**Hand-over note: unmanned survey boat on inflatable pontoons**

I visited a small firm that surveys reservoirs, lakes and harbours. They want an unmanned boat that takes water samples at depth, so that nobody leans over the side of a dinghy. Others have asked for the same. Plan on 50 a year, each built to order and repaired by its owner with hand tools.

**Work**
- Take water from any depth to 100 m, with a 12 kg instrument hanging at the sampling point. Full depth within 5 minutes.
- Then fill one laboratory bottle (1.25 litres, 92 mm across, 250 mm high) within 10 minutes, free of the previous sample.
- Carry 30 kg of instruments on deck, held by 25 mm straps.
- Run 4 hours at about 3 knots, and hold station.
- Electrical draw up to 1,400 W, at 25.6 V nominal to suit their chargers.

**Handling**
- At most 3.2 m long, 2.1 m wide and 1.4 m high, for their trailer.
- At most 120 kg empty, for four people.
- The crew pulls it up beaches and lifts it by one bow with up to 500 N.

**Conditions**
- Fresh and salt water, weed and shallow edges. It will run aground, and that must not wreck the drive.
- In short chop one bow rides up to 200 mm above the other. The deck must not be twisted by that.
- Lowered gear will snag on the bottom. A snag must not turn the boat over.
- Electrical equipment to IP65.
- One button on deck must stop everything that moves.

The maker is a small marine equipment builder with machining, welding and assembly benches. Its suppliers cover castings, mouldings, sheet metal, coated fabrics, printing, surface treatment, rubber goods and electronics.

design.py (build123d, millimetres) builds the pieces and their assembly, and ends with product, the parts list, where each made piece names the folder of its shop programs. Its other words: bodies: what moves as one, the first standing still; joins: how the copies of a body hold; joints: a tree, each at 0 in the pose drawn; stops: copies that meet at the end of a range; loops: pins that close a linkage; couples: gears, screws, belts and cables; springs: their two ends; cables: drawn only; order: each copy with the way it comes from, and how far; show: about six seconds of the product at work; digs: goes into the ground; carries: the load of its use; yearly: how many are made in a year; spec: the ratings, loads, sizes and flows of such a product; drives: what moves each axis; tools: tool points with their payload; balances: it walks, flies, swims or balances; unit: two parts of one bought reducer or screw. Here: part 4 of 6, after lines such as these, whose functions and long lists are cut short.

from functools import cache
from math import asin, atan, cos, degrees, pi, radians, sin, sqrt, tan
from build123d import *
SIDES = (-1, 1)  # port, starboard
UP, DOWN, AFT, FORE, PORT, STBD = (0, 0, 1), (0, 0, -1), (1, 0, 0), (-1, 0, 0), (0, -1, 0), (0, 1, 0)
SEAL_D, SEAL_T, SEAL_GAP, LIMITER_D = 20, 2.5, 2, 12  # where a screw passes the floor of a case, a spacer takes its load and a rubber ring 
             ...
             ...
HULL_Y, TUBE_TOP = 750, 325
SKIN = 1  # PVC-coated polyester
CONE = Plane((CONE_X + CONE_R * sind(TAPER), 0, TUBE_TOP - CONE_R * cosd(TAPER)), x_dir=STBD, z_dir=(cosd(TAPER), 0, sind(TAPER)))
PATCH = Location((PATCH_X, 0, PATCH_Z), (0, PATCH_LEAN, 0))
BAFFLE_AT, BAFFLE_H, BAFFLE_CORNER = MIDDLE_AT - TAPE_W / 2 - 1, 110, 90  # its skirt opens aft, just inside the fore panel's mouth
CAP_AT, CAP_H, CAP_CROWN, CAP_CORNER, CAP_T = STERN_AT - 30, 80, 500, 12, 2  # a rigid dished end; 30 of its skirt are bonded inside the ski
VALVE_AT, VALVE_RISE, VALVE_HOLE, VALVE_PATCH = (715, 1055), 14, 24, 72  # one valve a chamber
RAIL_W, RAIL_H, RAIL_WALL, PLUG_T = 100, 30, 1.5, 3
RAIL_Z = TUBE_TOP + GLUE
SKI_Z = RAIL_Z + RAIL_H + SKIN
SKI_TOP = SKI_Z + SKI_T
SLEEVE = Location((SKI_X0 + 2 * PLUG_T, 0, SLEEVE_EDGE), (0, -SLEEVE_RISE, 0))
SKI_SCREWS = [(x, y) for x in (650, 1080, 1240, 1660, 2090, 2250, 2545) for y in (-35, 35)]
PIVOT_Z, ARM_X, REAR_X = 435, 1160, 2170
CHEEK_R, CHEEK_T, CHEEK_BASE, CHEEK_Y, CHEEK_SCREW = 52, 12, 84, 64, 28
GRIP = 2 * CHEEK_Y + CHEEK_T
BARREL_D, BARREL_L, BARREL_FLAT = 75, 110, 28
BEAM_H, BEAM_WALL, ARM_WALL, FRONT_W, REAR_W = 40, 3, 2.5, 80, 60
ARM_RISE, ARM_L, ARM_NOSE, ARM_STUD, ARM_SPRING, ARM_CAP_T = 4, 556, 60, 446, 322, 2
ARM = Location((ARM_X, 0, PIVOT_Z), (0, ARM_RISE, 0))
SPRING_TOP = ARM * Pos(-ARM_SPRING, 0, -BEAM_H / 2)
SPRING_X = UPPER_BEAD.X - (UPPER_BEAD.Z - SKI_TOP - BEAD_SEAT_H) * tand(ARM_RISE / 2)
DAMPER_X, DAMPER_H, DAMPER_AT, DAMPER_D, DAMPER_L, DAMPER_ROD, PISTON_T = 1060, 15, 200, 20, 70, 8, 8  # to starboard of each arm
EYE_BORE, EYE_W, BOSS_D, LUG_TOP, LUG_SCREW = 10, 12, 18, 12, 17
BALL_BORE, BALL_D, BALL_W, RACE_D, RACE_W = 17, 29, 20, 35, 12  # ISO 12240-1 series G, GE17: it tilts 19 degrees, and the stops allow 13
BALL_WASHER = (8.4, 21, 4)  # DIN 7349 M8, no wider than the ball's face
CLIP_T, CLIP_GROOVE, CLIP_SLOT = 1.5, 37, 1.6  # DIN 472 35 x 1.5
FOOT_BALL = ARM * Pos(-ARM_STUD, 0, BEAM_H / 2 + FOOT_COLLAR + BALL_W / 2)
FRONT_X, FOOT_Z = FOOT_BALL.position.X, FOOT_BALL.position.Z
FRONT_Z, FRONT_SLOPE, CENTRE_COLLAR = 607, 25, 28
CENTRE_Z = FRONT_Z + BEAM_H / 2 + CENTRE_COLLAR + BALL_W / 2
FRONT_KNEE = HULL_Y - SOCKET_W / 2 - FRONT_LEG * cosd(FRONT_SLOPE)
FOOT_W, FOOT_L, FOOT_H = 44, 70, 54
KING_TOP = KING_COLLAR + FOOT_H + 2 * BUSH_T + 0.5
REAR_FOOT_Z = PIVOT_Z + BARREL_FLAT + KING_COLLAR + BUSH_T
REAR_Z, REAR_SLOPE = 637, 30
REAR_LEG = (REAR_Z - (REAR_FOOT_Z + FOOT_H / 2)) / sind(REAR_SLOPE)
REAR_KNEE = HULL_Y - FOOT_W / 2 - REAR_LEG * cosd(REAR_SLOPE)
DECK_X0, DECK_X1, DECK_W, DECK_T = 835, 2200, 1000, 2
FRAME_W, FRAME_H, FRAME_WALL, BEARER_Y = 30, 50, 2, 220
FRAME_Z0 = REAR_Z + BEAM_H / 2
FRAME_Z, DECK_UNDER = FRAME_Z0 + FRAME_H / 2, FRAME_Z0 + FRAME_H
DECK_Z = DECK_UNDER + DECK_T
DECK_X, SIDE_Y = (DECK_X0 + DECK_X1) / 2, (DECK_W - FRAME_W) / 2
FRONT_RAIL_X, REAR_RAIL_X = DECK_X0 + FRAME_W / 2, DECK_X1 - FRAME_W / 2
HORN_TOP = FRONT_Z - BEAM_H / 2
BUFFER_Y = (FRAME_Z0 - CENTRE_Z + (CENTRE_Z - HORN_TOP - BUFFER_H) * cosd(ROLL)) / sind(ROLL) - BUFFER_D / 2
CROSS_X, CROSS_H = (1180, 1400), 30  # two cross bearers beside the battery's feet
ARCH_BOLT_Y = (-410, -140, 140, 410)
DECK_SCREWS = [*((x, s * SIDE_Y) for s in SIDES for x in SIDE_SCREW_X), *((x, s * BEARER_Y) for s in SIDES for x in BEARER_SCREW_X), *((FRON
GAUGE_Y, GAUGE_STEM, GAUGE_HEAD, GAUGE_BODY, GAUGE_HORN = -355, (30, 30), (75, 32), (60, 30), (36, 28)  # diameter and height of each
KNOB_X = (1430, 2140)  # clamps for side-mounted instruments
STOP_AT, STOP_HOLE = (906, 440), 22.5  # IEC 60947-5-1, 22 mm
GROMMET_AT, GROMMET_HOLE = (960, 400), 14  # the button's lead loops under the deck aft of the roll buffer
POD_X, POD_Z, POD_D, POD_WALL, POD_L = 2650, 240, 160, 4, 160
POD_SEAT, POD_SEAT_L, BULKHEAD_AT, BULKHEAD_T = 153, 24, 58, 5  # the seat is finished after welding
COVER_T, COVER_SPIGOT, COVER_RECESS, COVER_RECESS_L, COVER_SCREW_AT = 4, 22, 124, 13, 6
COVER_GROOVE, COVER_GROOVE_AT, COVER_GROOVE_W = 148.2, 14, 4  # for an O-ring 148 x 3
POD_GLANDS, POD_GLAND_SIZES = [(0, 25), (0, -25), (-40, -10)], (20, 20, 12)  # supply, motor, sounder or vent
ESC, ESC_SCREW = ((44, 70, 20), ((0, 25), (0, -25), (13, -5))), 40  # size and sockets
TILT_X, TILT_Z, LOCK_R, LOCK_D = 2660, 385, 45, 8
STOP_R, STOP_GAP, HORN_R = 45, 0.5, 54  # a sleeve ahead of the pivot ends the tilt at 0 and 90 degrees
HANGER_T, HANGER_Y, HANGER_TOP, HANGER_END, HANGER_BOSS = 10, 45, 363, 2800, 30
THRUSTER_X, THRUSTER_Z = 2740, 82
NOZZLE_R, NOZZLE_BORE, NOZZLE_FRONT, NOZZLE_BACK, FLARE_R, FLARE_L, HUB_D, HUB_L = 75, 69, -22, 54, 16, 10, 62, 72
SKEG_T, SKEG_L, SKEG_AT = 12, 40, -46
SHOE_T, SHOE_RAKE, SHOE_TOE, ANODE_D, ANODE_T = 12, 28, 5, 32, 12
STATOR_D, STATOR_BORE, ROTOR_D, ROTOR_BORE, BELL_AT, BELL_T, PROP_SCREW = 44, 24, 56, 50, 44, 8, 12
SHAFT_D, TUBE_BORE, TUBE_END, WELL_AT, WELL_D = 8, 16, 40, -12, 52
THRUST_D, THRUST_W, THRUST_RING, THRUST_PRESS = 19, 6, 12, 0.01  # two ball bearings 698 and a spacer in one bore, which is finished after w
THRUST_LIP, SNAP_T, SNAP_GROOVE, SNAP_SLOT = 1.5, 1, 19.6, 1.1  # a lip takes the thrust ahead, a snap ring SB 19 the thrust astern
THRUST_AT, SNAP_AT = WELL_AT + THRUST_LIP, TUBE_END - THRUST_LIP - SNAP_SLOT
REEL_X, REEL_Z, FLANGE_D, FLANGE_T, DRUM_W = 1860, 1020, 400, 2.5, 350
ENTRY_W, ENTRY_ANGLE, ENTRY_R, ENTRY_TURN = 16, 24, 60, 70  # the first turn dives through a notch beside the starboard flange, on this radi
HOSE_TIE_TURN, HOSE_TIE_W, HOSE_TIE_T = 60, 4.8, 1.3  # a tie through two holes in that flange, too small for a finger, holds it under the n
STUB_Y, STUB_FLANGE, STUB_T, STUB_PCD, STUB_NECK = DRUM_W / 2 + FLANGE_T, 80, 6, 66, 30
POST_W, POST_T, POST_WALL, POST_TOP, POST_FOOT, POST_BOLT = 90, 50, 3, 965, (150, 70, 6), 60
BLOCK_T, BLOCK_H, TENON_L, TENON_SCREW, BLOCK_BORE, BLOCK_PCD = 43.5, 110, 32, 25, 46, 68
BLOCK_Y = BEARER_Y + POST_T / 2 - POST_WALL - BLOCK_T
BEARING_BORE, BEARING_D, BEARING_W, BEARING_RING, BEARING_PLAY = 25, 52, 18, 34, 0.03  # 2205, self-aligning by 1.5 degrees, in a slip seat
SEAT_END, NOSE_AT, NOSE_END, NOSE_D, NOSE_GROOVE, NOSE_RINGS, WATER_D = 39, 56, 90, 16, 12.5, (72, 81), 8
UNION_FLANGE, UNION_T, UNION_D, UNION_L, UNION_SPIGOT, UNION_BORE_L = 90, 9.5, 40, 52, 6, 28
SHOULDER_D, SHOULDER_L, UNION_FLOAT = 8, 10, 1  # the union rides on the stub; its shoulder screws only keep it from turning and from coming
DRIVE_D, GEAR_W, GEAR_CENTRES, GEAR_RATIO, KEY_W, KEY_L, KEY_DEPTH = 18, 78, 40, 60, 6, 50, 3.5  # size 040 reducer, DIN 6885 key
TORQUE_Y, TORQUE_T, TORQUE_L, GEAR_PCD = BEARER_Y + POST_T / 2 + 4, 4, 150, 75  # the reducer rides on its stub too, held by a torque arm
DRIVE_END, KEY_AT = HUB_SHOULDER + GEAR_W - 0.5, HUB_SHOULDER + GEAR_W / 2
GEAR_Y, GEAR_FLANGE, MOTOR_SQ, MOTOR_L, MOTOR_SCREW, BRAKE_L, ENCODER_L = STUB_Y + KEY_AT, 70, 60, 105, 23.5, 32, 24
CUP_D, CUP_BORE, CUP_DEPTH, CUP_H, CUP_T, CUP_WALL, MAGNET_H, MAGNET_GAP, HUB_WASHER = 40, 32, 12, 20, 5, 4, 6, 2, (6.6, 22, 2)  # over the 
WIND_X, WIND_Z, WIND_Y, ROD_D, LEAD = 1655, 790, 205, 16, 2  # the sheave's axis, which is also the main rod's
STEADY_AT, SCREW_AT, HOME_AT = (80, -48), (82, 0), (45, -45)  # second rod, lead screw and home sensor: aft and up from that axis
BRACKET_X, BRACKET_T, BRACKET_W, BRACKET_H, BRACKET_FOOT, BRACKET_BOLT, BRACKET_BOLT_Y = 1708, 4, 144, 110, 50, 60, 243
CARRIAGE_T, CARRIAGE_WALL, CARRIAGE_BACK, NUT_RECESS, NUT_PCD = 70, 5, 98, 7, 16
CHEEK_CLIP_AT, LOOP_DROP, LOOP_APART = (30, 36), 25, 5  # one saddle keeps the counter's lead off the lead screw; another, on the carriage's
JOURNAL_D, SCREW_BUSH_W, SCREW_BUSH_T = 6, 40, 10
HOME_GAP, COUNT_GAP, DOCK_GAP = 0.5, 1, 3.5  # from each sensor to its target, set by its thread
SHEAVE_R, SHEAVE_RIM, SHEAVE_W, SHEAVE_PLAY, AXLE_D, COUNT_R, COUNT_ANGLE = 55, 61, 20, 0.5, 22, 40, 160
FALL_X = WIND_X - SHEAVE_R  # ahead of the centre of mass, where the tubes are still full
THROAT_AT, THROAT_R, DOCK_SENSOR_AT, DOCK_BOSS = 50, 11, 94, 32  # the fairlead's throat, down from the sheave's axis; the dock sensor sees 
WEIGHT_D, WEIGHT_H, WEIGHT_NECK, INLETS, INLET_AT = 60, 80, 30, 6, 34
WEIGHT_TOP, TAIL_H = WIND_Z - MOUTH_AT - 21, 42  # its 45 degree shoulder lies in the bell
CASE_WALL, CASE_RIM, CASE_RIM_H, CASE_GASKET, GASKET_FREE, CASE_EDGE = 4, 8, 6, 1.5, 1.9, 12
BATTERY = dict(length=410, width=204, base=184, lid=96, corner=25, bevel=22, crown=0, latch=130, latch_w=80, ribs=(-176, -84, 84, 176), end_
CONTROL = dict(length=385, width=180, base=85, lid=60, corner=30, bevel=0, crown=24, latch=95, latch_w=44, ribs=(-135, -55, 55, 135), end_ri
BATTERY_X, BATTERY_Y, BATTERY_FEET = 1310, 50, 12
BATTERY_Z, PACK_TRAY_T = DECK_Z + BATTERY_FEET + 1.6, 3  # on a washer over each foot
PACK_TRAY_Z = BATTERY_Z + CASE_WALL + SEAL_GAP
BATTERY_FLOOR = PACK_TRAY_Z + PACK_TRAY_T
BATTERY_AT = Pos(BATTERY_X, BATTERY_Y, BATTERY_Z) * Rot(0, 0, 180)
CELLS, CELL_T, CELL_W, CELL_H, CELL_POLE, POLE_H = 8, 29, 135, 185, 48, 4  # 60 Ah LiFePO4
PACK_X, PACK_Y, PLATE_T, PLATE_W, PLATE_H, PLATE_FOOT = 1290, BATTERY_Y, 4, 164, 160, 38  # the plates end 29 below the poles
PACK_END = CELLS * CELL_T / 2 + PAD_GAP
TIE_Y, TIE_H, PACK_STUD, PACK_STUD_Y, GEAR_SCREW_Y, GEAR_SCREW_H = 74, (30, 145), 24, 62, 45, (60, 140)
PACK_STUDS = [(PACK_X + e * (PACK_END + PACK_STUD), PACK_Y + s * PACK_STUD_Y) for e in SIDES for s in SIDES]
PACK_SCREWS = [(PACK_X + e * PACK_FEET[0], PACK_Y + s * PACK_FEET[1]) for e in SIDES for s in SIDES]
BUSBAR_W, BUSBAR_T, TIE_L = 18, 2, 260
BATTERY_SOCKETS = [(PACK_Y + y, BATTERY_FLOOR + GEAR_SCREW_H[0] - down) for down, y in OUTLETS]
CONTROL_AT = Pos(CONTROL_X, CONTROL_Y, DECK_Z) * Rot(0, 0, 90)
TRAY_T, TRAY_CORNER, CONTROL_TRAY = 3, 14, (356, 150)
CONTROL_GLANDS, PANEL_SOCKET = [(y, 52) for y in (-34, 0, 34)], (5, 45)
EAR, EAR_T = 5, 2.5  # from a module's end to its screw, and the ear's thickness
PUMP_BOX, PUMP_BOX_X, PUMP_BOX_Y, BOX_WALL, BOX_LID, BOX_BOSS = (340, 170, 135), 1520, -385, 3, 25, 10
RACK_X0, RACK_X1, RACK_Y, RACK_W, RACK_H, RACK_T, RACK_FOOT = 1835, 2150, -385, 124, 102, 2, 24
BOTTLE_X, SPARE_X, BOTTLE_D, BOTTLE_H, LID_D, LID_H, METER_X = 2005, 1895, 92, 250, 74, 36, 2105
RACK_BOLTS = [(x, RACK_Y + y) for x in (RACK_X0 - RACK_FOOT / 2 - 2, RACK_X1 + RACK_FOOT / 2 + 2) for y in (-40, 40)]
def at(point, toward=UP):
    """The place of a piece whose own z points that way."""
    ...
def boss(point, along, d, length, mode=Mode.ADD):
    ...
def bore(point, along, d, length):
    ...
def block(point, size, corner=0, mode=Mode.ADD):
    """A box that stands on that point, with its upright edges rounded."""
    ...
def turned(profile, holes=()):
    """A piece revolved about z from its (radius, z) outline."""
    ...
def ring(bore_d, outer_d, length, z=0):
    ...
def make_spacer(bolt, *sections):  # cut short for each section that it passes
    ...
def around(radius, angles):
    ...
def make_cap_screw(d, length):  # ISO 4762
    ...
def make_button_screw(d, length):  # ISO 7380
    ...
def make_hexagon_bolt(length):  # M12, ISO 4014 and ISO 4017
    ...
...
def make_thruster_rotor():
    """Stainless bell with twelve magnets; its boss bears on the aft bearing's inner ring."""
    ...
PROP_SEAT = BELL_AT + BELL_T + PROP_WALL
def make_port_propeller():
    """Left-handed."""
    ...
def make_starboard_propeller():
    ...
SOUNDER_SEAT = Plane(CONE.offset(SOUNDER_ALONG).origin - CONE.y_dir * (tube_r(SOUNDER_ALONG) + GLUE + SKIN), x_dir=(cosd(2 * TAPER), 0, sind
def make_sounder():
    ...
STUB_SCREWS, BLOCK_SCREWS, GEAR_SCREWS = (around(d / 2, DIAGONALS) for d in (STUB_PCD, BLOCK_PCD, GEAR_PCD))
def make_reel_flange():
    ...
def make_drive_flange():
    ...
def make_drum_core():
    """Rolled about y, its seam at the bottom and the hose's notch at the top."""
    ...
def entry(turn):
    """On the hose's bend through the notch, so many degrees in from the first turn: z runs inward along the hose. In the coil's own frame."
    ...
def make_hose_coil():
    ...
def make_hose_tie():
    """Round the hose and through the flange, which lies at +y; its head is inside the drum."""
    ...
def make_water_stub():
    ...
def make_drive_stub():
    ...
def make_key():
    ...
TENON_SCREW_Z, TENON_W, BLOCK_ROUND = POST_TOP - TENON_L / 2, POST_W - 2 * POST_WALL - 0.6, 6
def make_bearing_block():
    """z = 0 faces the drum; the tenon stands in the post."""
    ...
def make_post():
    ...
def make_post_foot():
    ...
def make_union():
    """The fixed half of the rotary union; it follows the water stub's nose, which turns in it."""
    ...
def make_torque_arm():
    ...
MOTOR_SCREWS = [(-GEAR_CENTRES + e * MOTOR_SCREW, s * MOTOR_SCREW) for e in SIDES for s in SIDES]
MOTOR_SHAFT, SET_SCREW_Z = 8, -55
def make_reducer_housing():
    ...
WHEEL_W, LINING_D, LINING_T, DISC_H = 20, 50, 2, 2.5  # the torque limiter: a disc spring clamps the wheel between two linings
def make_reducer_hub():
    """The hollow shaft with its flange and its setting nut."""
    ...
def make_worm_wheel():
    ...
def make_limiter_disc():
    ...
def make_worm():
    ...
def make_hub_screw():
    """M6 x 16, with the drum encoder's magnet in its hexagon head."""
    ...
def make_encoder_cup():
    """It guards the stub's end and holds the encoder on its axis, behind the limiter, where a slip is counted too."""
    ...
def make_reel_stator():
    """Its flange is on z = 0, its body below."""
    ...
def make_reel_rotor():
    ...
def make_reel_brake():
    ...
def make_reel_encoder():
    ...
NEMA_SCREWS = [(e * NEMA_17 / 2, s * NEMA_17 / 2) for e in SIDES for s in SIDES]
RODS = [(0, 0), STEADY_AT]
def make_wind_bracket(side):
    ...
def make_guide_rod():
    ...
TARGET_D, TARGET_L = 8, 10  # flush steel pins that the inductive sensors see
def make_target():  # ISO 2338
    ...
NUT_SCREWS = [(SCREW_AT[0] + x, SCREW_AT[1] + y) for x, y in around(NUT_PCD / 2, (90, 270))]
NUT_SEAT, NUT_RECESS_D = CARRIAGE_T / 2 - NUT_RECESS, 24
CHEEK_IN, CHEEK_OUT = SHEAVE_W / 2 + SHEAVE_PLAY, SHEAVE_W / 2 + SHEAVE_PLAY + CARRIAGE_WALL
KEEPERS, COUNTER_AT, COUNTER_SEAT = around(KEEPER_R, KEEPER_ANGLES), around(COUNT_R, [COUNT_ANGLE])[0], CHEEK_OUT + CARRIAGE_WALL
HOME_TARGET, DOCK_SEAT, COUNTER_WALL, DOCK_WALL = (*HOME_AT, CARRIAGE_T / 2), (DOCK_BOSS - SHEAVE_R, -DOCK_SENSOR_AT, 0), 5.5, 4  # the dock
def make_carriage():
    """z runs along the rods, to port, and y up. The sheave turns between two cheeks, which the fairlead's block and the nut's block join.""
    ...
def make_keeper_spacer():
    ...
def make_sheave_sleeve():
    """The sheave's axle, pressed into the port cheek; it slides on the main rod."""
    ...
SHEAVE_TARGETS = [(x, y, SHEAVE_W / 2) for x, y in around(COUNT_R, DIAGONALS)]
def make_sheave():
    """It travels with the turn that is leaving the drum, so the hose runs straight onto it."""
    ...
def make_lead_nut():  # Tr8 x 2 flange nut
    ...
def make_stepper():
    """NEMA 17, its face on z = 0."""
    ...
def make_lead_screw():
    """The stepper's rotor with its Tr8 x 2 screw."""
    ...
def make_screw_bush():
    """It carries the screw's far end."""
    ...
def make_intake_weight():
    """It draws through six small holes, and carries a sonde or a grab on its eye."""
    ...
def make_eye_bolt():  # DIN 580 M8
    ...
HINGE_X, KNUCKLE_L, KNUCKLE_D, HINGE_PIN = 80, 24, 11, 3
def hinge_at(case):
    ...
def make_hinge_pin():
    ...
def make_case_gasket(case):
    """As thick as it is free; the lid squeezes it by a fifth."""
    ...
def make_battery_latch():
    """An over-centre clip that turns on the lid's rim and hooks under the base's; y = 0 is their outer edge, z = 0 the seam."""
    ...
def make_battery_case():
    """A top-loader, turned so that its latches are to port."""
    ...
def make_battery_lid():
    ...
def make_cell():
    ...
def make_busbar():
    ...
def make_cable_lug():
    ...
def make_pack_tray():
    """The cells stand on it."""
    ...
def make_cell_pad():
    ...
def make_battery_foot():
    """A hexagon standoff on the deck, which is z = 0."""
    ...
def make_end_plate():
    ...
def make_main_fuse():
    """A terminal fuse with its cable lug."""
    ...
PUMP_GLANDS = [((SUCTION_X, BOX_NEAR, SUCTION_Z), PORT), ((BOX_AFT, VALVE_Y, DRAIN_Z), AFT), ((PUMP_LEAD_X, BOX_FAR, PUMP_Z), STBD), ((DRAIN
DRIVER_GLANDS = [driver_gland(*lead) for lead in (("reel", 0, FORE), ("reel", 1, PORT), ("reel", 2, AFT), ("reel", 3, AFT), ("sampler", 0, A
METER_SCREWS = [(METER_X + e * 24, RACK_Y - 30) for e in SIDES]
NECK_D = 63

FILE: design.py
def make_bottle():
    r, neck, shoulder, collar = BOTTLE_D / 2, NECK_D / 2, BOTTLE_H - 70, BOTTLE_H - 32
    with BuildPart() as bottle:
        with BuildSketch(Plane.XZ) as side:
            Polygon((0, 0), (r, 0), (r, shoulder), (neck, collar), (neck, BOTTLE_H), (neck - 4, BOTTLE_H), (neck - 4, collar), (r - 1.5, shoulder), (r - 1.5, 1.5), (0, 1.5), align=None)
            fillet(side.vertices().filter_by_position(Axis.X, r - 2, r), 12)
        revolve(axis=Axis.Z)
    return bottle.part


def make_bottle_cap():
    """It sits on the neck's rim at z = 0 and has a port for the fill tube."""
    with BuildPart() as cap:
        add(turned([(NECK_D / 2, -16), (LID_D / 2, -16), (LID_D / 2, LID_H - 24), (LID_D / 2 - 10, LID_H - 16), (0, LID_H - 16), (0, LID_H - 19), (NECK_D / 2 - 4, LID_H - 19), (NECK_D / 2 - 4, 0), (NECK_D / 2, 0)]))
        for x, y in around(LID_D / 2 + 1, range(10, 370, 20)):
            bore((x, y, -16), UP, 5, 18)
        boss((LID_D / 2 - 6, 0, 8), AFT, 12, 14)
        bore((0, 0, 8), AFT, 8.2, LID_D)
    return cap.part


def make_flow_meter():
    """Brass body under the rack's top, which is on z = 0; in from below, out to starboard."""
    with BuildPart() as meter:
        block((0, 0, -32), (60, 36, 32), 10)
        boss((0, 0, -18), STBD, 20, 34)
        bore((0, 34, -18), PORT, 8.2, 38)
        bore((0, 0, -32), UP, 8.2, 16)
        for x, y in METER_SCREWS:
            bore((x - METER_X, 0, 0), DOWN, 4, 10)
    return meter.part


def make_meter_head():
    return turned([(0, 0), (15, 0), (15, 26), (12, 30), (0, 30)])


HUB_AT, HUB_SIZE, HUB_PORTS = (2070, 0), (106, 30, 20), (-40, -24, -8, 8, 24, 40)  # counter, dock, home, drum, meter, gauge


def make_sensor_hub():
    with BuildPart() as hub:
        block((0, 0, 0), HUB_SIZE, 4)
        for x in HUB_PORTS:
            boss((x, 0, HUB_SIZE[2]), UP, 10, 8)
    return hub.part


# ================================================================ places
SIDEWAYS, AFTWARD = Plane.XZ.location, Plane.YZ.location  # own z to port, own z aft; own y is up
ACROSS = Rot(0, 0, 90)
HULL = {s: Pos(0, s * HULL_Y, 0) for s in SIDES}
POD = {s: HULL[s] * Pos(POD_X, 0, POD_Z) * AFTWARD for s in SIDES}
THRUSTER = {s: HULL[s] * Pos(THRUSTER_X, 0, THRUSTER_Z) * AFTWARD for s in SIDES}
ESC_AT = Pos(0, 0, POD_L - COVER_SPIGOT + COVER_RECESS_L) * Rot(0, 180, 0)
PIVOTS = [(x, s, z) for x, z in ((ARM_X, PIVOT_Z), (REAR_X, PIVOT_Z), (TILT_X, TILT_Z)) for s in SIDES]
CROSS_BOLTS = PIVOTS + [(TILT_X - STOP_R, s, TILT_Z) for s in SIDES]
KING_PINS = [HULL[s] * Pos(REAR_X, 0, PIVOT_Z + BARREL_FLAT) for s in SIDES]
BALLS = [*(HULL[s] * FOOT_BALL for s in SIDES), Pos(FRONT_X, 0, CENTRE_Z)]
SOCKETS = [*(Pos(FRONT_X, s * HULL_Y, FOOT_Z) * Rot(0, 0, s * 90) for s in SIDES), Pos(FRONT_X, 0, CENTRE_Z) * Rot(0, 0, 180)]
STUDS = [*(HULL[s] * ARM * Pos(-ARM_STUD, 0, BEAM_H / 2) for s in SIDES), Pos(FRONT_X, 0, FRONT_Z + BEAM_H / 2)]
GEARBOX = Pos(REEL_X, GEAR_Y, REEL_Z)
MOTOR = GEARBOX * Pos(-GEAR_CENTRES, 0, -GEAR_FLANGE)
CARRIAGE = Pos(WIND_X, 0, WIND_Z) * SIDEWAYS
SCREW_X = WIND_X + SCREW_AT[0]
STEPPER, SCREW_BUSH_AT = (Pos(SCREW_X, y, WIND_Z) * SIDEWAYS for y in (WIND_Y + BRACKET_T, -WIND_Y))
BRACKETS = {s: Pos(BRACKET_X, s * WIND_Y, DECK_Z) * Rot(0, 0, s * 90) for s in SIDES}
INTAKE, HOSE_LEAVES = Pos(FALL_X, 0, WEIGHT_TOP - WEIGHT_H), (FALL_X, 0, WIND_Z - 20)
LOWER_EYE, UPPER_EYE = damper_eyes()
DAMPER = Plane(UPPER_EYE, x_dir=STBD, z_dir=LOWER_EYE - UPPER_EYE).location
BUFFERS = [Pos(FRONT_RAIL_X, s * BUFFER_Y, HORN_TOP) for s in SIDES]
KNOBS = [at((x, s * (DECK_W / 2 + SKIN), FRAME_Z), (0, s, 0)) for s in SIDES for x in KNOB_X]
GAUGE = Pos(REAR_X, GAUGE_Y, REAR_Z - BEAM_H / 2 - SKIN)
GAUGE_DROP = GAUGE_STEM[1] + GAUGE_HEAD[1]
ANODES = [HULL[s] * at((THRUSTER_X + ANODE_AT[0], -SKEG_T / 2, THRUSTER_Z + ANODE_AT[1]), PORT) for s in SIDES]
THRUST_BEARINGS = [THRUSTER[s] * Pos(0, 0, z) for s in SIDES for z in (THRUST_AT, SNAP_AT - THRUST_W)]
TRAY = CONTROL_AT * Pos(0, 0, CASE_WALL + SEAL_GAP + TRAY_T)
# each case screw: where the floor's outside lies, its thickness, and the tray's
MOUNTS = [*((Pos(x, y, BATTERY_Z), CASE_WALL, PACK_TRAY_T) for x, y in PACK_SCREWS), *((Pos(x, y, DECK_Z), CASE_WALL, TRAY_T) for x, y in CONTROL_SCREWS), *((Pos(x, y, DECK_Z), BOX_WALL, TRAY_T) for x, y in PUMP_SCREWS + DRIVER_SCREWS)]
CELL_X = [PACK_X + (k - (CELLS - 1) / 2) * CELL_T for k in range(CELLS)]
POLE_Z = BATTERY_FLOOR + CELL_H + POLE_H
BATTERY_AFT = BATTERY_X + BATTERY["length"] / 2
SWITCHGEAR = [Plane((PACK_X + e * (PACK_END + PLATE_T), PACK_Y, BATTERY_FLOOR + GEAR_SCREW_H[row]), x_dir=(0, 0, -e), z_dir=(e, 0, 0)).location for e, row in ((-1, 0), (1, 1), (1, 0))]
PLUGS = [Plane((BATTERY_AFT, y, z), x_dir=PORT if y < PACK_Y else STBD, z_dir=AFT).location for y, z in BATTERY_SOCKETS]
SMALL_GLANDS = [*(CONTROL_AT * at((CONTROL["length"] / 2, y, z), AFT) for y, z in CONTROL_GLANDS), *(at(point, out) for point, out in PUMP_GLANDS + DRIVER_GLANDS)]
SOCKET_AT = CONTROL_AT * Plane((-CONTROL["length"] / 2, *PANEL_SOCKET), x_dir=PORT, z_dir=FORE).location
HOME_REACH, COUNT_REACH, DOCK_REACH, DRUM_REACH = BRACKET_T - HOME_GAP, COUNTER_SEAT - SHEAVE_W / 2 - COUNT_GAP, DOCK_BOSS - CONNECTOR_D / 2 - DOCK_GAP, CUP_H - HUB_WASHER[2] - MAGNET_H - MAGNET_GAP
METER = Pos(METER_X, RACK_Y - 30, DECK_Z + RACK_H - RACK_T)
LANE_Y, CLIP_X, ARCH_CLIP_Y, COUPLING_X, LOOP_Z = 275, (1700, 2080), 400, 2420, 465  # the pod cables' way
CLIPS = [place for s in SIDES for place in (*(Pos(x, s * LANE_Y, DECK_Z) for x in CLIP_X), Plane((DECK_X1, s * ARCH_CLIP_Y, REAR_Z), x_dir=STBD, z_dir=AFT).location,
                                            Pos(REAR_X, s * REAR_KNEE, REAR_Z) * Rot(0, 0, s * 90) * Rot(0, REAR_SLOPE, 0) * Plane((REAR_LEG / 2, -s * REAR_W / 2, 0), x_dir=AFT, z_dir=(0, -s, 0)).location)]
COUPLINGS = [HULL[s] * Pos(COUPLING_X, 0, SKI_TOP) for s in SIDES]
LOOP_CLIP = Pos(1815, 0, DECK_Z)
BACK_CLIP, CHEEK_CLIP = Plane((WIND_X + CARRIAGE_BACK, 0, WIND_Z - LOOP_DROP), x_dir=STBD, z_dir=AFT).location, CARRIAGE * Pos(*CHEEK_CLIP_AT, CHEEK_OUT)


def outward(side, y):
    """On the reel's axis, own z outboard and own y up."""
    return Plane((REEL_X, side * y, REEL_Z), x_dir=(-side, 0, 0), z_dir=(0, side, 0)).location


COIL = outward(-1, 0)
HOSE_END = COIL * entry(ENTRY_TURN).location
TORQUE_ARM, CUP = outward(1, TORQUE_Y), outward(1, GEAR_Y + GEAR_W / 2)


def hinge_pins(case):
    return [at((s * (HINGE_X - KNUCKLE_L), *hinge_at(case)), (s, 0, 0)) for s in SIDES]


def closed(case):
    return Pos(0, 0, case["base"] + CASE_GASKET + case["lid"]) * Rot(180, 0, 0)


def latches(case):
    return [Pos(e * case["latch"], case["width"] / 2 + CASE_RIM, case["base"] + CASE_GASKET / 2) for e in SIDES]


def copies(piece, places):
    return [place * piece for place in places]


if __name__ == "__main__":
    assembly = Compound(children=[
        *copies(make_bow_cap(), [HULL[s] * panel_at(0) for s in SIDES]),  # Bow cap
        *copies(make_panel(0), [HULL[s] * panel_at(0) for s in SIDES]),  # First bow cone
        *copies(make_panel(1), [HULL[s] * panel_at(1) for s in SIDES]),  # Second bow cone
        *copies(make_panel(2), [HULL[s] * panel_at(2) for s in SIDES]),  # Third bow cone
        *copies(make_panel(3), [HULL[s] * panel_at(3) for s in SIDES]),  # Fourth bow cone
        *copies(make_panel(4), [HULL[s] * panel_at(4) for s in SIDES]),  # Fifth bow cone
        HULL[-1] * panel_at(FORE_PANEL, -1) * make_panel(FORE_PANEL, -1),  # Port fore panel-1
        HULL[1] * panel_at(FORE_PANEL, 1) * make_panel(FORE_PANEL, 1),  # Starboard fore panel-1
        *copies(make_panel(AFT_PANEL, 1), [HULL[s] * panel_at(AFT_PANEL, s) for s in SIDES]),  # Aft panel
        *copies(make_seam_tape(1), HULL.values()),  # First seam tape
        *copies(make_seam_tape(2), HULL.values()),  # Second seam tape
        *copies(make_seam_tape(3), HULL.values()),  # Third seam tape
        *copies(make_seam_tape(4), HULL.values()),  # Fourth seam tape
        *copies(make_seam_tape(5), HULL.values()),  # Fifth seam tape
        *copies(make_seam_tape(6), HULL.values()),  # Sixth seam tape
        *copies(make_baffle(), [HULL[s] * CONE.offset(BAFFLE_AT).location * Rot(180, 0, 0) for s in SIDES]),  # Baffle
        *copies(make_stern_cap(), [HULL[s] * CONE.offset(CAP_AT).location for s in SIDES]),  # Stern cap
        *copies(make_bow_patch(), [HULL[s] * PATCH for s in SIDES]),  # Bow patch
        *copies(make_keel_strip(), HULL.values()),  # Keel strip
        *copies(make_bow_handle(), [HULL[s] * AXES[FORE_PANEL].location for s in SIDES]),  # Bow handle
        *copies(make_air_valve(), [HULL[s] * valve_seat(s, along).location for s in SIDES for along in VALVE_AT]),  # Air valve
        *copies(make_rail(), [HULL[s] * Pos(0, 0, RAIL_Z + RAIL_H / 2) for s in SIDES]),  # Rail
        *copies(make_rail_plug(), [HULL[s] * Plane((x, 0, RAIL_Z + RAIL_H / 2), x_dir=STBD, z_dir=out).location for s in SIDES for x, out in ((RAIL["x0"], FORE), (RAIL["x1"], AFT))]),  # Rail plug
        *copies(make_rivet_nut(), [HULL[s] * Pos(x, y, RAIL_Z + RAIL_H) for s in SIDES for x, y in SKI_SCREWS]),  # Rivet nut
        *copies(make_sleeve(), [HULL[s] * SLEEVE for s in SIDES]),  # Sleeve
        *copies(make_ski(), [HULL[s] * Pos(0, 0, SKI_Z) for s in SIDES]),  # Ski
        *copies(make_button_screw(6, 16), [HULL[s] * Pos(x, y, SKI_TOP) for s in SIDES for x, y in SKI_SCREWS]),  # Ski screw
        *copies(make_pivot_cheek(), [HULL[s] * Pos(x, e * CHEEK_Y + CHEEK_T / 2, PIVOT_Z) * SIDEWAYS for s in SIDES for x in (ARM_X, REAR_X) for e in SIDES]),  # Pivot cheek
        *copies(make_pod_cheek(), [HULL[s] * Pos(TILT_X, e * CHEEK_Y + CHEEK_T / 2, TILT_Z) * SIDEWAYS for s in SIDES for e in SIDES]),  # Pod cheek
        *copies(make_cap_screw(6, 16), [HULL[s] * at((x, y, SKI_Z), DOWN) for s in SIDES for x, y in CHEEK_SCREWS]),  # Cheek screw
        *copies(make_lower_bead_plate(), [HULL[s] * Pos(SPRING_X, 0, SKI_TOP) for s in SIDES]),  # Lower bead plate
        *copies(make_upper_bead_plate(), [HULL[s] * SPRING_TOP * Rot(0, 0, 90 - s * 90) * Rot(180, 0, 0) for s in SIDES]),  # Upper bead plate
        *copies(make_bellows(), [HULL[s] * BELLOWS_AT for s in SIDES]),  # Bellows
        *copies(make_bump_rubber(), [HULL[s] * BELLOWS_AT for s in SIDES]),  # Bump rubber
        *copies(make_cap_screw(6, 10), [HULL[s] * at((x, y, SKI_Z), DOWN) for s in SIDES for x, y in BEAD_SCREWS]),  # Bead screw
        *copies(make_arm(), [HULL[s] * ARM for s in SIDES]),  # Arm
        *copies(make_arm_cap(), [HULL[s] * ARM * Plane((-ARM_L, 0, 0), x_dir=(-sind(ARM_NOSE), 0, cosd(ARM_NOSE)), z_dir=(-cosd(ARM_NOSE), 0, -sind(ARM_NOSE))).location for s in SIDES]),  # Arm cap
        *copies(make_arm_barrel(), [HULL[s] * ARM * Rot(0, -90, 0) * SIDEWAYS for s in SIDES]),  # Arm barrel
        *copies(make_swivel_barrel(), [HULL[s] * Pos(REAR_X, 0, PIVOT_Z) * SIDEWAYS for s in SIDES]),  # Swivel barrel
        *copies(make_cap_screw(8, 16), [HULL[s] * ARM * Pos(-ARM_SPRING, 0, ARM_WALL - BEAM_H / 2) for s in SIDES]),  # Spring screw
        *copies(make_arm_plug(), [HULL[s] * ARM * Pos(-ARM_SPRING, 0, BEAM_H / 2) for s in SIDES]),  # Arm plug
        *copies(make_damper_boss(), [HULL[s] * ARM * at((-DAMPER_AT, -FRONT_W / 2, 0), STBD) for s in SIDES]),  # Damper boss
        *copies(make_damper_lug(), [HULL[s] * Pos(DAMPER_X, CHEEK_Y + CHEEK_T / 2, LOWER_EYE.Z) * SIDEWAYS for s in SIDES]),  # Damper lug
        *copies(make_cap_screw(6, 16), [HULL[s] * at((x, y, SKI_Z), DOWN) for s in SIDES for x, y in LUG_SCREWS]),  # Lug screw
        *copies(make_damper_body(), [HULL[s] * DAMPER for s in SIDES]),  # Damper body
        *copies(make_damper_rod(), [HULL[s] * DAMPER for s in SIDES]),  # Damper rod
        *copies(make_shoulder_screw(EYE_BORE, EYE_W), [HULL[s] * at(eye - Vector(out) * EYE_W / 2, out) for s in SIDES for eye, out in ((LOWER_EYE, PORT), (UPPER_EYE, STBD))]),  # Damper screw
        *copies(make_pivot_bush(), [HULL[s] * at((x, e * BARREL_L / 2, z), (0, e, 0)) for x, s, z in PIVOTS for e in SIDES]),  # Pivot bush
        *copies(make_swivel_bush(), [HULL[s] * at((REAR_X, 0, REAR_FOOT_Z + z), out) for s in SIDES for z, out in ((0, DOWN), (FOOT_H, UP))]),  # Swivel bush
        *copies(make_pivot_sleeve(), [HULL[s] * at((x, 0, z), STBD) for x, s, z in CROSS_BOLTS]),  # Pivot sleeve
        *copies(make_hexagon_bolt(160), [HULL[s] * at((x, s * GRIP / 2, z), (0, s, 0)) for x, s, z in CROSS_BOLTS]),  # Pivot bolt
        *copies(make_washer(12), [HULL[s] * at((x, -s * GRIP / 2, z), (0, -s, 0)) for x, s, z in CROSS_BOLTS]),  # Pivot washer
        *copies(make_lock_nut(12), [HULL[s] * at((x, -s * (GRIP / 2 + WASHER[12][2]), z), (0, -s, 0)) for x, s, z in CROSS_BOLTS]),  # Pivot nut
        *copies(make_king_pin(), KING_PINS),  # King pin
        *copies(ring(*LARGE_WASHER), [place * Pos(0, 0, KING_TOP) for place in KING_PINS]),  # Swivel washer
        *copies(make_cap_screw(12, 20), [place * Pos(0, 0, KING_TOP + LARGE_WASHER[2]) for place in KING_PINS]),  # Swivel screw
        *copies(make_swivel_cap(), [place * Pos(0, 0, KING_TOP + LARGE_WASHER[2]) for place in KING_PINS]),  # Swivel cap
        *copies(make_foot_stud(), STUDS[:2]),  # Foot stud
        STUDS[2] * make_centre_stud(),  # Centre stud-1
        *copies(make_spacer(12, BEAM_H), [place * Pos(0, 0, -BEAM_H) for place in STUDS[:2]]),  # Stud spacer
        *copies(make_washer(12), [place * at((0, 0, -BEAM_H), DOWN) for place in STUDS]),  # Stud washer
        *copies(make_lock_nut(12), [place * at((0, 0, -BEAM_H - WASHER[12][2]), DOWN) for place in STUDS]),  # Stud nut
        *copies(make_ball(), BALLS),  # Ball
        *copies(make_ball_race(), SOCKETS),  # Ball race
        *copies(make_circlip(32, CLIP_GROOVE, CLIP_T), [place * Pos(0, 0, -RACE_W / 2 - CLIP_T) for place in SOCKETS]),  # Circlip
        *copies(ring(*BALL_WASHER), [place * Pos(0, 0, BALL_W / 2) for place in BALLS]),  # Ball washer
        *copies(make_cap_screw(8, 20), [place * Pos(0, 0, BALL_W / 2 + BALL_WASHER[2]) for place in BALLS]),  # Ball screw
        *copies(make_ball_socket(), SOCKETS[:2]),  # Ball socket
        SOCKETS[2] * make_centre_socket(),  # Centre socket-1
        *copies(make_roll_horn(), [Pos(0, s * BUFFER_Y, HORN_TOP - FRAME_H / 2) for s in SIDES]),  # Roll horn
        *copies(make_roll_buffer(), BUFFERS),  # Roll buffer
        *copies(make_cap_screw(8, 10), [place * at((0, 0, -FRAME_WALL), DOWN) for place in BUFFERS]),  # Buffer screw
        Pos(FRONT_X, 0, FRONT_Z) * ACROSS * make_front_beam(),  # Front beam-1
        *copies(make_front_leg(), [Pos(FRONT_X, s * FRONT_KNEE, FRONT_Z) * Rot(0, 0, s * 90) * Rot(0, FRONT_SLOPE, 0) for s in SIDES]),  # Front leg
        Pos(REAR_X, 0, REAR_Z) * ACROSS * make_rear_beam(),  # Rear beam-1
        *copies(make_rear_leg(), [Pos(REAR_X, s * REAR_KNEE, REAR_Z) * Rot(0, 0, s * 90) * Rot(0, REAR_SLOPE, 0) for s in SIDES]),  # Rear leg
        *copies(make_rear_foot(), [HULL[s] * Pos(REAR_X, 0, REAR_FOOT_Z) * Rot(0, 0, s * 90) for s in SIDES]),  # Rear foot

        Pos(0, -SIDE_Y, FRAME_Z) * make_side_rail(-1),  # Port deck rail-1
        Pos(0, SIDE_Y, FRAME_Z) * make_side_rail(1),  # Starboard deck rail-1
        Pos(FRONT_RAIL_X, 0, FRAME_Z) * ACROSS * make_front_rail(),  # Front deck rail-1
        Pos(REAR_RAIL_X, 0, FRAME_Z) * ACROSS * make_rear_rail(),  # Rear deck rail-1
        *copies(make_bearer(), [Pos(0, s * BEARER_Y, FRAME_Z) for s in SIDES]),  # Bearer
        *copies(make_cross_bearer(), [Pos(x, 0, DECK_UNDER - CROSS_H / 2) * ACROSS for x in CROSS_X]),  # Cross bearer
        Pos(0, 0, FRAME_Z) * make_tongue(),  # Tongue-1
        Pos(0, 0, DECK_UNDER) * make_deck_plate(),  # Deck plate-1
        *copies(make_clinch_nut(), [at((x, y, DECK_UNDER), DOWN) for x, y in BRACKET_BOLTS + RACK_BOLTS]),  # Deck nut
        *copies(make_tapping_screw(4.8, 13), [Pos(x, y, DECK_Z) for x, y in DECK_SCREWS]),  # Deck screw
        *copies(make_spacer(8, BEAM_H, FRAME_H), [Pos(REAR_RAIL_X, y, FRAME_Z0 - BEAM_H) for y in ARCH_BOLT_Y]),  # Arch spacer
        *copies(make_cap_screw(8, 110), [Pos(REAR_RAIL_X, y, DECK_Z) for y in ARCH_BOLT_Y]),  # Arch bolt
        *copies(make_washer(8), [at((REAR_RAIL_X, y, FRAME_Z0 - BEAM_H), DOWN) for y in ARCH_BOLT_Y]),  # Arch washer
        *copies(make_lock_nut(8), [at((REAR_RAIL_X, y, FRAME_Z0 - BEAM_H - WASHER[8][2]), DOWN) for y in ARCH_BOLT_Y]),  # Arch nut
        *copies(make_rivet_nut(), [at((x, s * DECK_W / 2, FRAME_Z), (0, s, 0)) for s in SIDES for x in KNOB_X]),  # Knob nut
        *copies(make_knob(), KNOBS),  # Knob
        *copies(make_knob_stud(), KNOBS),  # Knob stud
        Pos(*STOP_AT, DECK_Z) * make_stop_button(),  # Stop button-1
        at((*STOP_AT, DECK_UNDER), DOWN) * make_stop_nut(),  # Stop button nut-1
        Pos(*GROMMET_AT, DECK_UNDER) * make_grommet(),  # Grommet-1
        *copies(make_cable_clip(), CLIPS),  # Cable clip
        *copies(make_pod_connector(), COUPLINGS),  # Pod connector
        GAUGE * at((0, 0, SKIN), DOWN) * make_rivet_nut(),  # Gauge nut-1
        GAUGE * make_gauge_head(),  # Gauge head-1
        GAUGE * Pos(0, 0, -GAUGE_DROP) * make_gauge_body(),  # Gauge body-1
        GAUGE * Pos(0, 0, -GAUGE_DROP - GAUGE_BODY[1]) * make_gauge_horn(),  # Gauge horn-1

        *copies(make_pod_tube(), POD.values()),  # Pod tube
        *copies(make_bulkhead(), [POD[s] * Pos(0, 0, BULKHEAD_AT) for s in SIDES]),  # Bulkhead

        *copies(make_pod_hanger(), [HULL[s] * Pos(TILT_X, e * (HANGER_Y + HANGER_T / 2) + HANGER_T / 2, TILT_Z) * SIDEWAYS for s in SIDES for e in SIDES]),  # Pod hanger
        *copies(make_skeg(), [HULL[s] * Pos(THRUSTER_X, SKEG_T / 2, THRUSTER_Z) * SIDEWAYS for s in SIDES]),  # Skeg
        *copies(make_shoe(), [HULL[s] * Pos(THRUSTER_X, SHOE_T / 2, THRUSTER_Z) * SIDEWAYS for s in SIDES]),  # Shoe
        *copies(make_anode(), ANODES),  # Anode
        *copies(make_cap_screw(6, 16), [place * Pos(0, 0, ANODE_T / 2) for place in ANODES]),  # Anode screw
        *copies(make_pod_cover(), [POD[s] * Pos(0, 0, POD_L) for s in SIDES]),  # Pod cover
        *copies(make_o_ring(148, 3), [POD[s] * Pos(0, 0, POD_L - COVER_GROOVE_AT - COVER_GROOVE_W / 2) for s in SIDES]),  # Cover seal
        *copies(make_button_screw(4, 10), [POD[s] * at(h["at"], -Vector(h["along"])) for s in SIDES for h in POD_TUBE_HOLES]),  # Cover screw
        *copies(make_module(*ESC, 4, 0, 14), [POD[s] * ESC_AT for s in SIDES]),  # Speed controller
        *copies(make_cap_screw(4, 8), [POD[s] * at((0, e * ESC_SCREW, POD_L - COVER_SPIGOT + COVER_RECESS_L - EAR_T), DOWN) for s in SIDES for e in SIDES]),  # Controller screw
        *copies(make_gland(20), [POD[s] * at((x, y, BULKHEAD_AT), DOWN) for s in SIDES for x, y in POD_GLANDS[:2]]),  # Pod gland
        POD[-1] * at((*POD_GLANDS[2], BULKHEAD_AT), DOWN) * make_gland(12),  # Sounder gland-1
        POD[1] * at((*POD_GLANDS[2], BULKHEAD_AT), DOWN) * make_vent_plug(),  # Vent plug-1
        HULL[-1] * SOUNDER_SEAT.location * make_sounder(),  # Echo sounder-1
        *copies(make_lock_pin(), [HULL[s] * at((TILT_X + LOCK_R, s * GRIP / 2, TILT_Z), (0, s, 0)) for s in SIDES]),  # Lock pin
        *copies(make_motor_base(), THRUSTER.values()),  # Motor base
        *copies(make_guard(), THRUSTER.values()),  # Guard
        *copies(make_nozzle(), THRUSTER.values()),  # Nozzle
        *copies(make_cap_screw(4, 55), [THRUSTER[s] * at(h["at"], -Vector(h["along"])) for s in SIDES for h in NOZZLE_HOLES]),  # Nozzle screw
        *copies(ring(SHAFT_D, THRUST_RING, THRUST_W), THRUST_BEARINGS),  # Thruster inner ring
        *copies(ring(THRUST_RING + 0.2, THRUST_D, THRUST_W), THRUST_BEARINGS),  # Thruster outer ring
        *copies(make_bearing_spacer(), [THRUSTER[s] * Pos(0, 0, THRUST_AT + THRUST_W) for s in SIDES]),  # Bearing spacer
        *copies(make_circlip(TUBE_BORE, SNAP_GROOVE, SNAP_T), [THRUSTER[s] * Pos(0, 0, SNAP_AT) for s in SIDES]),  # Snap ring
        *copies(make_thruster_stator(), THRUSTER.values()),  # Thruster stator
        *copies(make_thruster_rotor(), THRUSTER.values()),  # Thruster rotor
        *copies(make_prop_shaft(), THRUSTER.values()),  # Propeller shaft
        *copies(ring(*SMALL_WASHER), [THRUSTER[s] * at((0, 0, COLLAR_AT), DOWN) for s in SIDES]),  # Thrust washer
        *copies(make_lock_nut(6), [THRUSTER[s] * at((0, 0, COLLAR_AT - SMALL_WASHER[2]), DOWN) for s in SIDES]),  # Shaft nut
        THRUSTER[-1] * make_port_propeller(),  # Port propeller-1
        THRUSTER[1] * make_starboard_propeller(),  # Starboard propeller-1
        *copies(make_cap_screw(4, 12), [THRUSTER[s] * Pos(e * PROP_SCREW, 0, PROP_SEAT) for s in SIDES for e in SIDES]),  # Propeller screw
        *copies(make_nose_cone(), [THRUSTER[s] * Pos(0, 0, -HUB_L) for s in SIDES]),  # Nose cone
        *copies(make_tapping_screw(2.9, 13), [THRUSTER[s] * at(point, -Vector(way)) for s in SIDES for point, way in NOSE_SCREWS]),  # Nose screw

        Pos(REEL_X, 0, REEL_Z) * make_drum_core(),  # Drum core-1
        outward(-1, DRUM_W / 2) * make_reel_flange(),  # Reel flange-1
        outward(1, DRUM_W / 2) * make_drive_flange(),  # Drive flange-1
        *copies(make_clinch_nut(), [outward(s, DRUM_W / 2) * at((x, y, 0), DOWN) for s in SIDES for x, y in STUB_SCREWS]),  # Flange nut
        COIL * make_hose_coil(),  # Hose coil-1
        COIL * entry(HOSE_TIE_TURN).location * make_hose_tie(),  # Hose tie-1
        outward(-1, STUB_Y) * make_water_stub(),  # Water stub-1
        outward(1, STUB_Y) * make_drive_stub(),  # Drive stub-1
        *copies(make_button_screw(6, 16), [outward(s, STUB_Y) * Pos(x, y, STUB_T) for s in SIDES for x, y in STUB_SCREWS]),  # Stub screw
        *copies(make_o_ring(NOSE_GROOVE, 2), [outward(-1, STUB_Y + z) for z in NOSE_RINGS]),  # Union seal
        Plane((REEL_X, STUB_Y + KEY_AT, REEL_Z + DRIVE_D / 2 - KEY_DEPTH), x_dir=STBD, z_dir=UP).location * make_key(),  # Key-1
        *copies(make_hose_connector(), [at((REEL_X, -DRUM_W / 2, REEL_Z), STBD), outward(-1, BLOCK_Y + BLOCK_T + UNION_L)]),  # Hose connector
        *copies(ring(BEARING_BORE, BEARING_RING, BEARING_W), [outward(s, BLOCK_Y) for s in SIDES]),  # Bearing inner ring
        *copies(ring(BEARING_RING + 0.2, BEARING_D, BEARING_W), [outward(s, BLOCK_Y) for s in SIDES]),  # Bearing outer ring
        *copies(make_bearing_block(), [outward(s, BLOCK_Y) for s in SIDES]),  # Bearing block
        *copies(make_post(), [Plane((REEL_X, s * BEARER_Y, 0), x_dir=UP, z_dir=(0, s, 0)).location for s in SIDES]),  # Post
        *copies(make_post_foot(), [Pos(REEL_X, s * BEARER_Y, DECK_Z) for s in SIDES]),  # Post foot
        *copies(make_button_screw(6, 16), [at((REEL_X + e * TENON_SCREW, s * (BEARER_Y + POST_T / 2), TENON_SCREW_Z), (0, s, 0)) for s in SIDES for e in SIDES]),  # Tenon screw
        *copies(make_spacer(8, FRAME_H), [Pos(x, y, FRAME_Z0) for x, y in POST_BOLTS]),  # Post spacer
        *copies(make_cap_screw(8, 75), [Pos(x, y, DECK_Z + POST_FOOT[2]) for x, y in POST_BOLTS]),  # Post bolt
        *copies(make_washer(8), [at((x, y, FRAME_Z0), DOWN) for x, y in POST_BOLTS]),  # Post washer
        *copies(make_lock_nut(8), [at((x, y, FRAME_Z0 - WASHER[8][2]), DOWN) for x, y in POST_BOLTS]),  # Post nut
        outward(-1, BLOCK_Y + BLOCK_T) * make_union(),  # Union-1
        *copies(make_shoulder_screw(SHOULDER_D, SHOULDER_L), [outward(-1, BLOCK_Y + BLOCK_T) * Pos(x, y, 0) for x, y in BLOCK_SCREWS]),  # Union screw
        GEARBOX * make_reducer_housing(),  # Reducer housing-1
        GEARBOX * make_reducer_hub(),  # Reducer hub-1
        GEARBOX * SIDEWAYS * make_worm_wheel(),  # Worm wheel-1
        *copies(ring(30.1, LINING_D, LINING_T), [GEARBOX * at((0, s * WHEEL_W / 2, 0), (0, s, 0)) for s in SIDES]),  # Limiter lining
        GEARBOX * at((0, WHEEL_W / 2 + LINING_T, 0), STBD) * make_limiter_disc(),  # Limiter disc-1
        GEARBOX * Pos(-GEAR_CENTRES, 0, 0) * make_worm(),  # Worm-1
        CUP * ring(*HUB_WASHER),  # Hub washer-1
        CUP * Pos(0, 0, HUB_WASHER[2]) * make_hub_screw(),  # Hub screw-1
        CUP * make_encoder_cup(),  # Encoder cup-1
        *copies(make_washer(6), [CUP * Pos(x, y, CUP_T) for x, y in GEAR_SCREWS]),  # Cup washer
        *copies(make_button_screw(6, 16), [CUP * Pos(x, y, CUP_T + WASHER[6][2]) for x, y in GEAR_SCREWS]),  # Cup screw
        CUP * Pos(0, 0, CUP_H) * make_sensor(DRUM_REACH),  # Drum encoder-1
        GEARBOX * at((7 - GEAR_CENTRES, 0, SET_SCREW_Z), AFT) * make_set_screw(),  # Worm screw-1
        TORQUE_ARM * make_torque_arm(),  # Torque arm-1
        *copies(make_button_screw(6, 16), [TORQUE_ARM * at((x, y, 0), DOWN) for x, y in GEAR_SCREWS]),  # Reducer screw
        outward(1, BEARER_Y + POST_T / 2) * Pos(0, -TORQUE_L, 0) * make_rivet_nut(),  # Torque nut-1
        outward(1, BEARER_Y + POST_T / 2 + SKIN) * Pos(0, -TORQUE_L, 0) * make_shoulder_screw(SHOULDER_D, SHOULDER_L),  # Torque screw-1
        MOTOR * make_reel_stator(),  # Reel stator-1
        MOTOR * make_reel_rotor(),  # Reel rotor-1
        MOTOR * Pos(0, 0, -MOTOR_L) * make_reel_brake(),  # Reel brake-1
        MOTOR * Pos(0, 0, -MOTOR_L - BRAKE_L) * make_reel_encoder(),  # Reel encoder-1
        *copies(make_cap_screw(5, 14), [GEARBOX * at((x, y, -GEAR_FLANGE - 6), DOWN) for x, y in MOTOR_SCREWS]),  # Motor screw

        BRACKETS[-1] * make_wind_bracket(-1),  # Port wind bracket-1
        BRACKETS[1] * make_wind_bracket(1),  # Starboard wind bracket-1
        *copies(make_button_screw(6, 12), [Pos(x, y, DECK_Z + BRACKET_T) for x, y in BRACKET_BOLTS]),  # Bracket screw
        *copies(make_guide_rod(), [CARRIAGE * Pos(*rod) for rod in RODS]),  # Guide rod
        *copies(make_button_screw(8, 20), [at((WIND_X + x, s * (WIND_Y + BRACKET_T), WIND_Z + z), (0, s, 0)) for s in SIDES for x, z in RODS]),  # Rod screw
        CARRIAGE * make_carriage(),  # Carriage-1
        CARRIAGE * Pos(*SCREW_AT, NUT_SEAT) * make_lead_nut(),  # Lead nut-1
        *copies(make_tapping_screw(2.9, 13), [CARRIAGE * Pos(x, y, NUT_SEAT + 3.5) for x, y in NUT_SCREWS]),  # Lead nut screw
        STEPPER * make_stepper(),  # Stepper-1
        STEPPER * make_lead_screw(),  # Lead screw-1
        *copies(make_countersunk_screw(), [STEPPER * Pos(x, y, BRACKET_T) for x, y in NEMA_SCREWS]),  # Stepper screw
        SCREW_BUSH_AT * Pos(0, 0, BRACKET_T + SCREW_BUSH_T / 2) * make_screw_bush(),  # Screw bush-1
        *copies(make_countersunk_screw(12), [SCREW_BUSH_AT * at((x, y, 0), DOWN) for x, y in NEMA_SCREWS]),  # Bush screw
        CARRIAGE * Pos(*HOME_AT, WIND_Y + BRACKET_T) * make_sensor(HOME_REACH),  # Home sensor-1
        *copies(make_target(), [CARRIAGE * Pos(*point) * Pos(0, 0, -TARGET_L) for point in [HOME_TARGET, *SHEAVE_TARGETS]]),  # Target
        CARRIAGE * make_sheave(),  # Sheave-1
        CARRIAGE * make_sheave_sleeve(),  # Sheave sleeve-1
        *copies(make_keeper_spacer(), [CARRIAGE * Pos(x, y, -CHEEK_IN) for x, y in KEEPERS]),  # Keeper spacer
        *copies(make_washer(5), [CARRIAGE * at((x, y, e * CHEEK_OUT), (0, 0, e)) for e in SIDES for x, y in KEEPERS]),  # Keeper washer
        *copies(make_cap_screw(5, 45), [CARRIAGE * at((x, y, -CHEEK_OUT - WASHER[5][2]), DOWN) for x, y in KEEPERS]),  # Keeper bolt
        *copies(make_lock_nut(5), [CARRIAGE * Pos(x, y, CHEEK_OUT + WASHER[5][2]) for x, y in KEEPERS]),  # Keeper nut
        CARRIAGE * Pos(*COUNTER_AT, COUNTER_SEAT) * make_sensor(COUNT_REACH),  # Hose counter-1
        CARRIAGE * at(DOCK_SEAT, AFT) * make_sensor(DOCK_REACH),  # Dock sensor-1
        *copies(make_sensor_nut(), [CARRIAGE * at((*COUNTER_AT, COUNTER_SEAT - COUNTER_WALL), DOWN), CARRIAGE * at(DOCK_SEAT, FORE) * Pos(0, 0, DOCK_WALL), CUP * at((0, 0, CUP_H - CUP_WALL), DOWN)]),  # Sensor nut
        Pos(*HUB_AT, DECK_Z) * make_sensor_hub(),  # Sensor hub-1
        *copies(make_cable_clip(), [LOOP_CLIP, BACK_CLIP, CHEEK_CLIP]),  # Loop clip
        INTAKE * make_intake_weight(),  # Intake weight-1
        INTAKE * Pos(0, 0, WEIGHT_H) * make_hose_connector(TAIL_H),  # Hose tail-1
        INTAKE * at((0, 0, 0), DOWN) * make_eye_bolt(),  # Eye bolt-1

        BATTERY_AT * make_battery_case(),  # Battery case-1
        BATTERY_AT * Pos(0, 0, BATTERY["base"]) * make_case_gasket(BATTERY),  # Battery gasket-1
        BATTERY_AT * closed(BATTERY) * make_battery_lid(),  # Battery lid-1
        *copies(make_battery_latch(), [BATTERY_AT * place for place in latches(BATTERY)]),  # Battery latch
        *copies(make_hinge_pin(), [place * pin for place, case in ((BATTERY_AT, BATTERY), (CONTROL_AT, CONTROL)) for pin in hinge_pins(case)]),  # Hinge pin
        *copies(make_battery_foot(), [Pos(x, y, DECK_Z) for x, y in PACK_SCREWS]),  # Battery foot
        *copies(make_washer(6), [Pos(x, y, DECK_Z + BATTERY_FEET) for x, y in PACK_SCREWS]),  # Pack washer
        *copies(make_button_screw(6, 10), [at((x, y, DECK_UNDER), DOWN) for x, y in PACK_SCREWS]),  # Pack screw
        Pos(PACK_X, PACK_Y, PACK_TRAY_Z) * make_pack_tray(),  # Pack tray-1
        *copies(make_clinch_stud(), [Pos(x, y, PACK_TRAY_Z) for x, y in PACK_STUDS]),  # Pack stud
        *copies(make_washer(6), [Pos(x, y, BATTERY_FLOOR + PLATE_T) for x, y in PACK_STUDS]),  # Pack washer
        *copies(make_lock_nut(6), [Pos(x, y, BATTERY_FLOOR + PLATE_T + WASHER[6][2]) for x, y in PACK_STUDS]),  # Pack nut
        *copies(make_cell(), [Pos(x, PACK_Y, BATTERY_FLOOR) for x in CELL_X]),  # Cell
        *copies(make_cell_pad(), [Plane((PACK_X + e * PACK_END, PACK_Y, BATTERY_FLOOR + PLATE_H / 2 + 5), x_dir=STBD, z_dir=(-e, 0, 0)).location for e in SIDES]),  # Cell pad
        *copies(make_end_plate(), [Pos(PACK_X + e * PACK_END, PACK_Y, BATTERY_FLOOR) * Rot(0, 0, 90 - 90 * e) for e in SIDES]),  # End plate
        *copies(make_threaded_rod(5, TIE_L), [at((PACK_X + TIE_L / 2, PACK_Y + s * TIE_Y, BATTERY_FLOOR + z), AFT) for s in SIDES for z in TIE_H]),  # Tie rod
        *copies(make_lock_nut(5), [at((PACK_X + e * (PACK_END + PLATE_T), PACK_Y + s * TIE_Y, BATTERY_FLOOR + z), (e, 0, 0)) for e in SIDES for s in SIDES for z in TIE_H]),  # Tie nut
        *copies(make_busbar(), [Pos(x + CELL_T / 2, PACK_Y + (1 if k % 2 else -1) * CELL_POLE, POLE_Z) for k, x in enumerate(CELL_X[:-1])]),  # Busbar
        Pos(CELL_X[0], PACK_Y + CELL_POLE, POLE_Z) * Rot(0, 0, 180) * make_cable_lug(),  # Minus lug-1
        Pos(CELL_X[-1], PACK_Y + CELL_POLE, POLE_Z) * make_main_fuse(),  # Main fuse-1
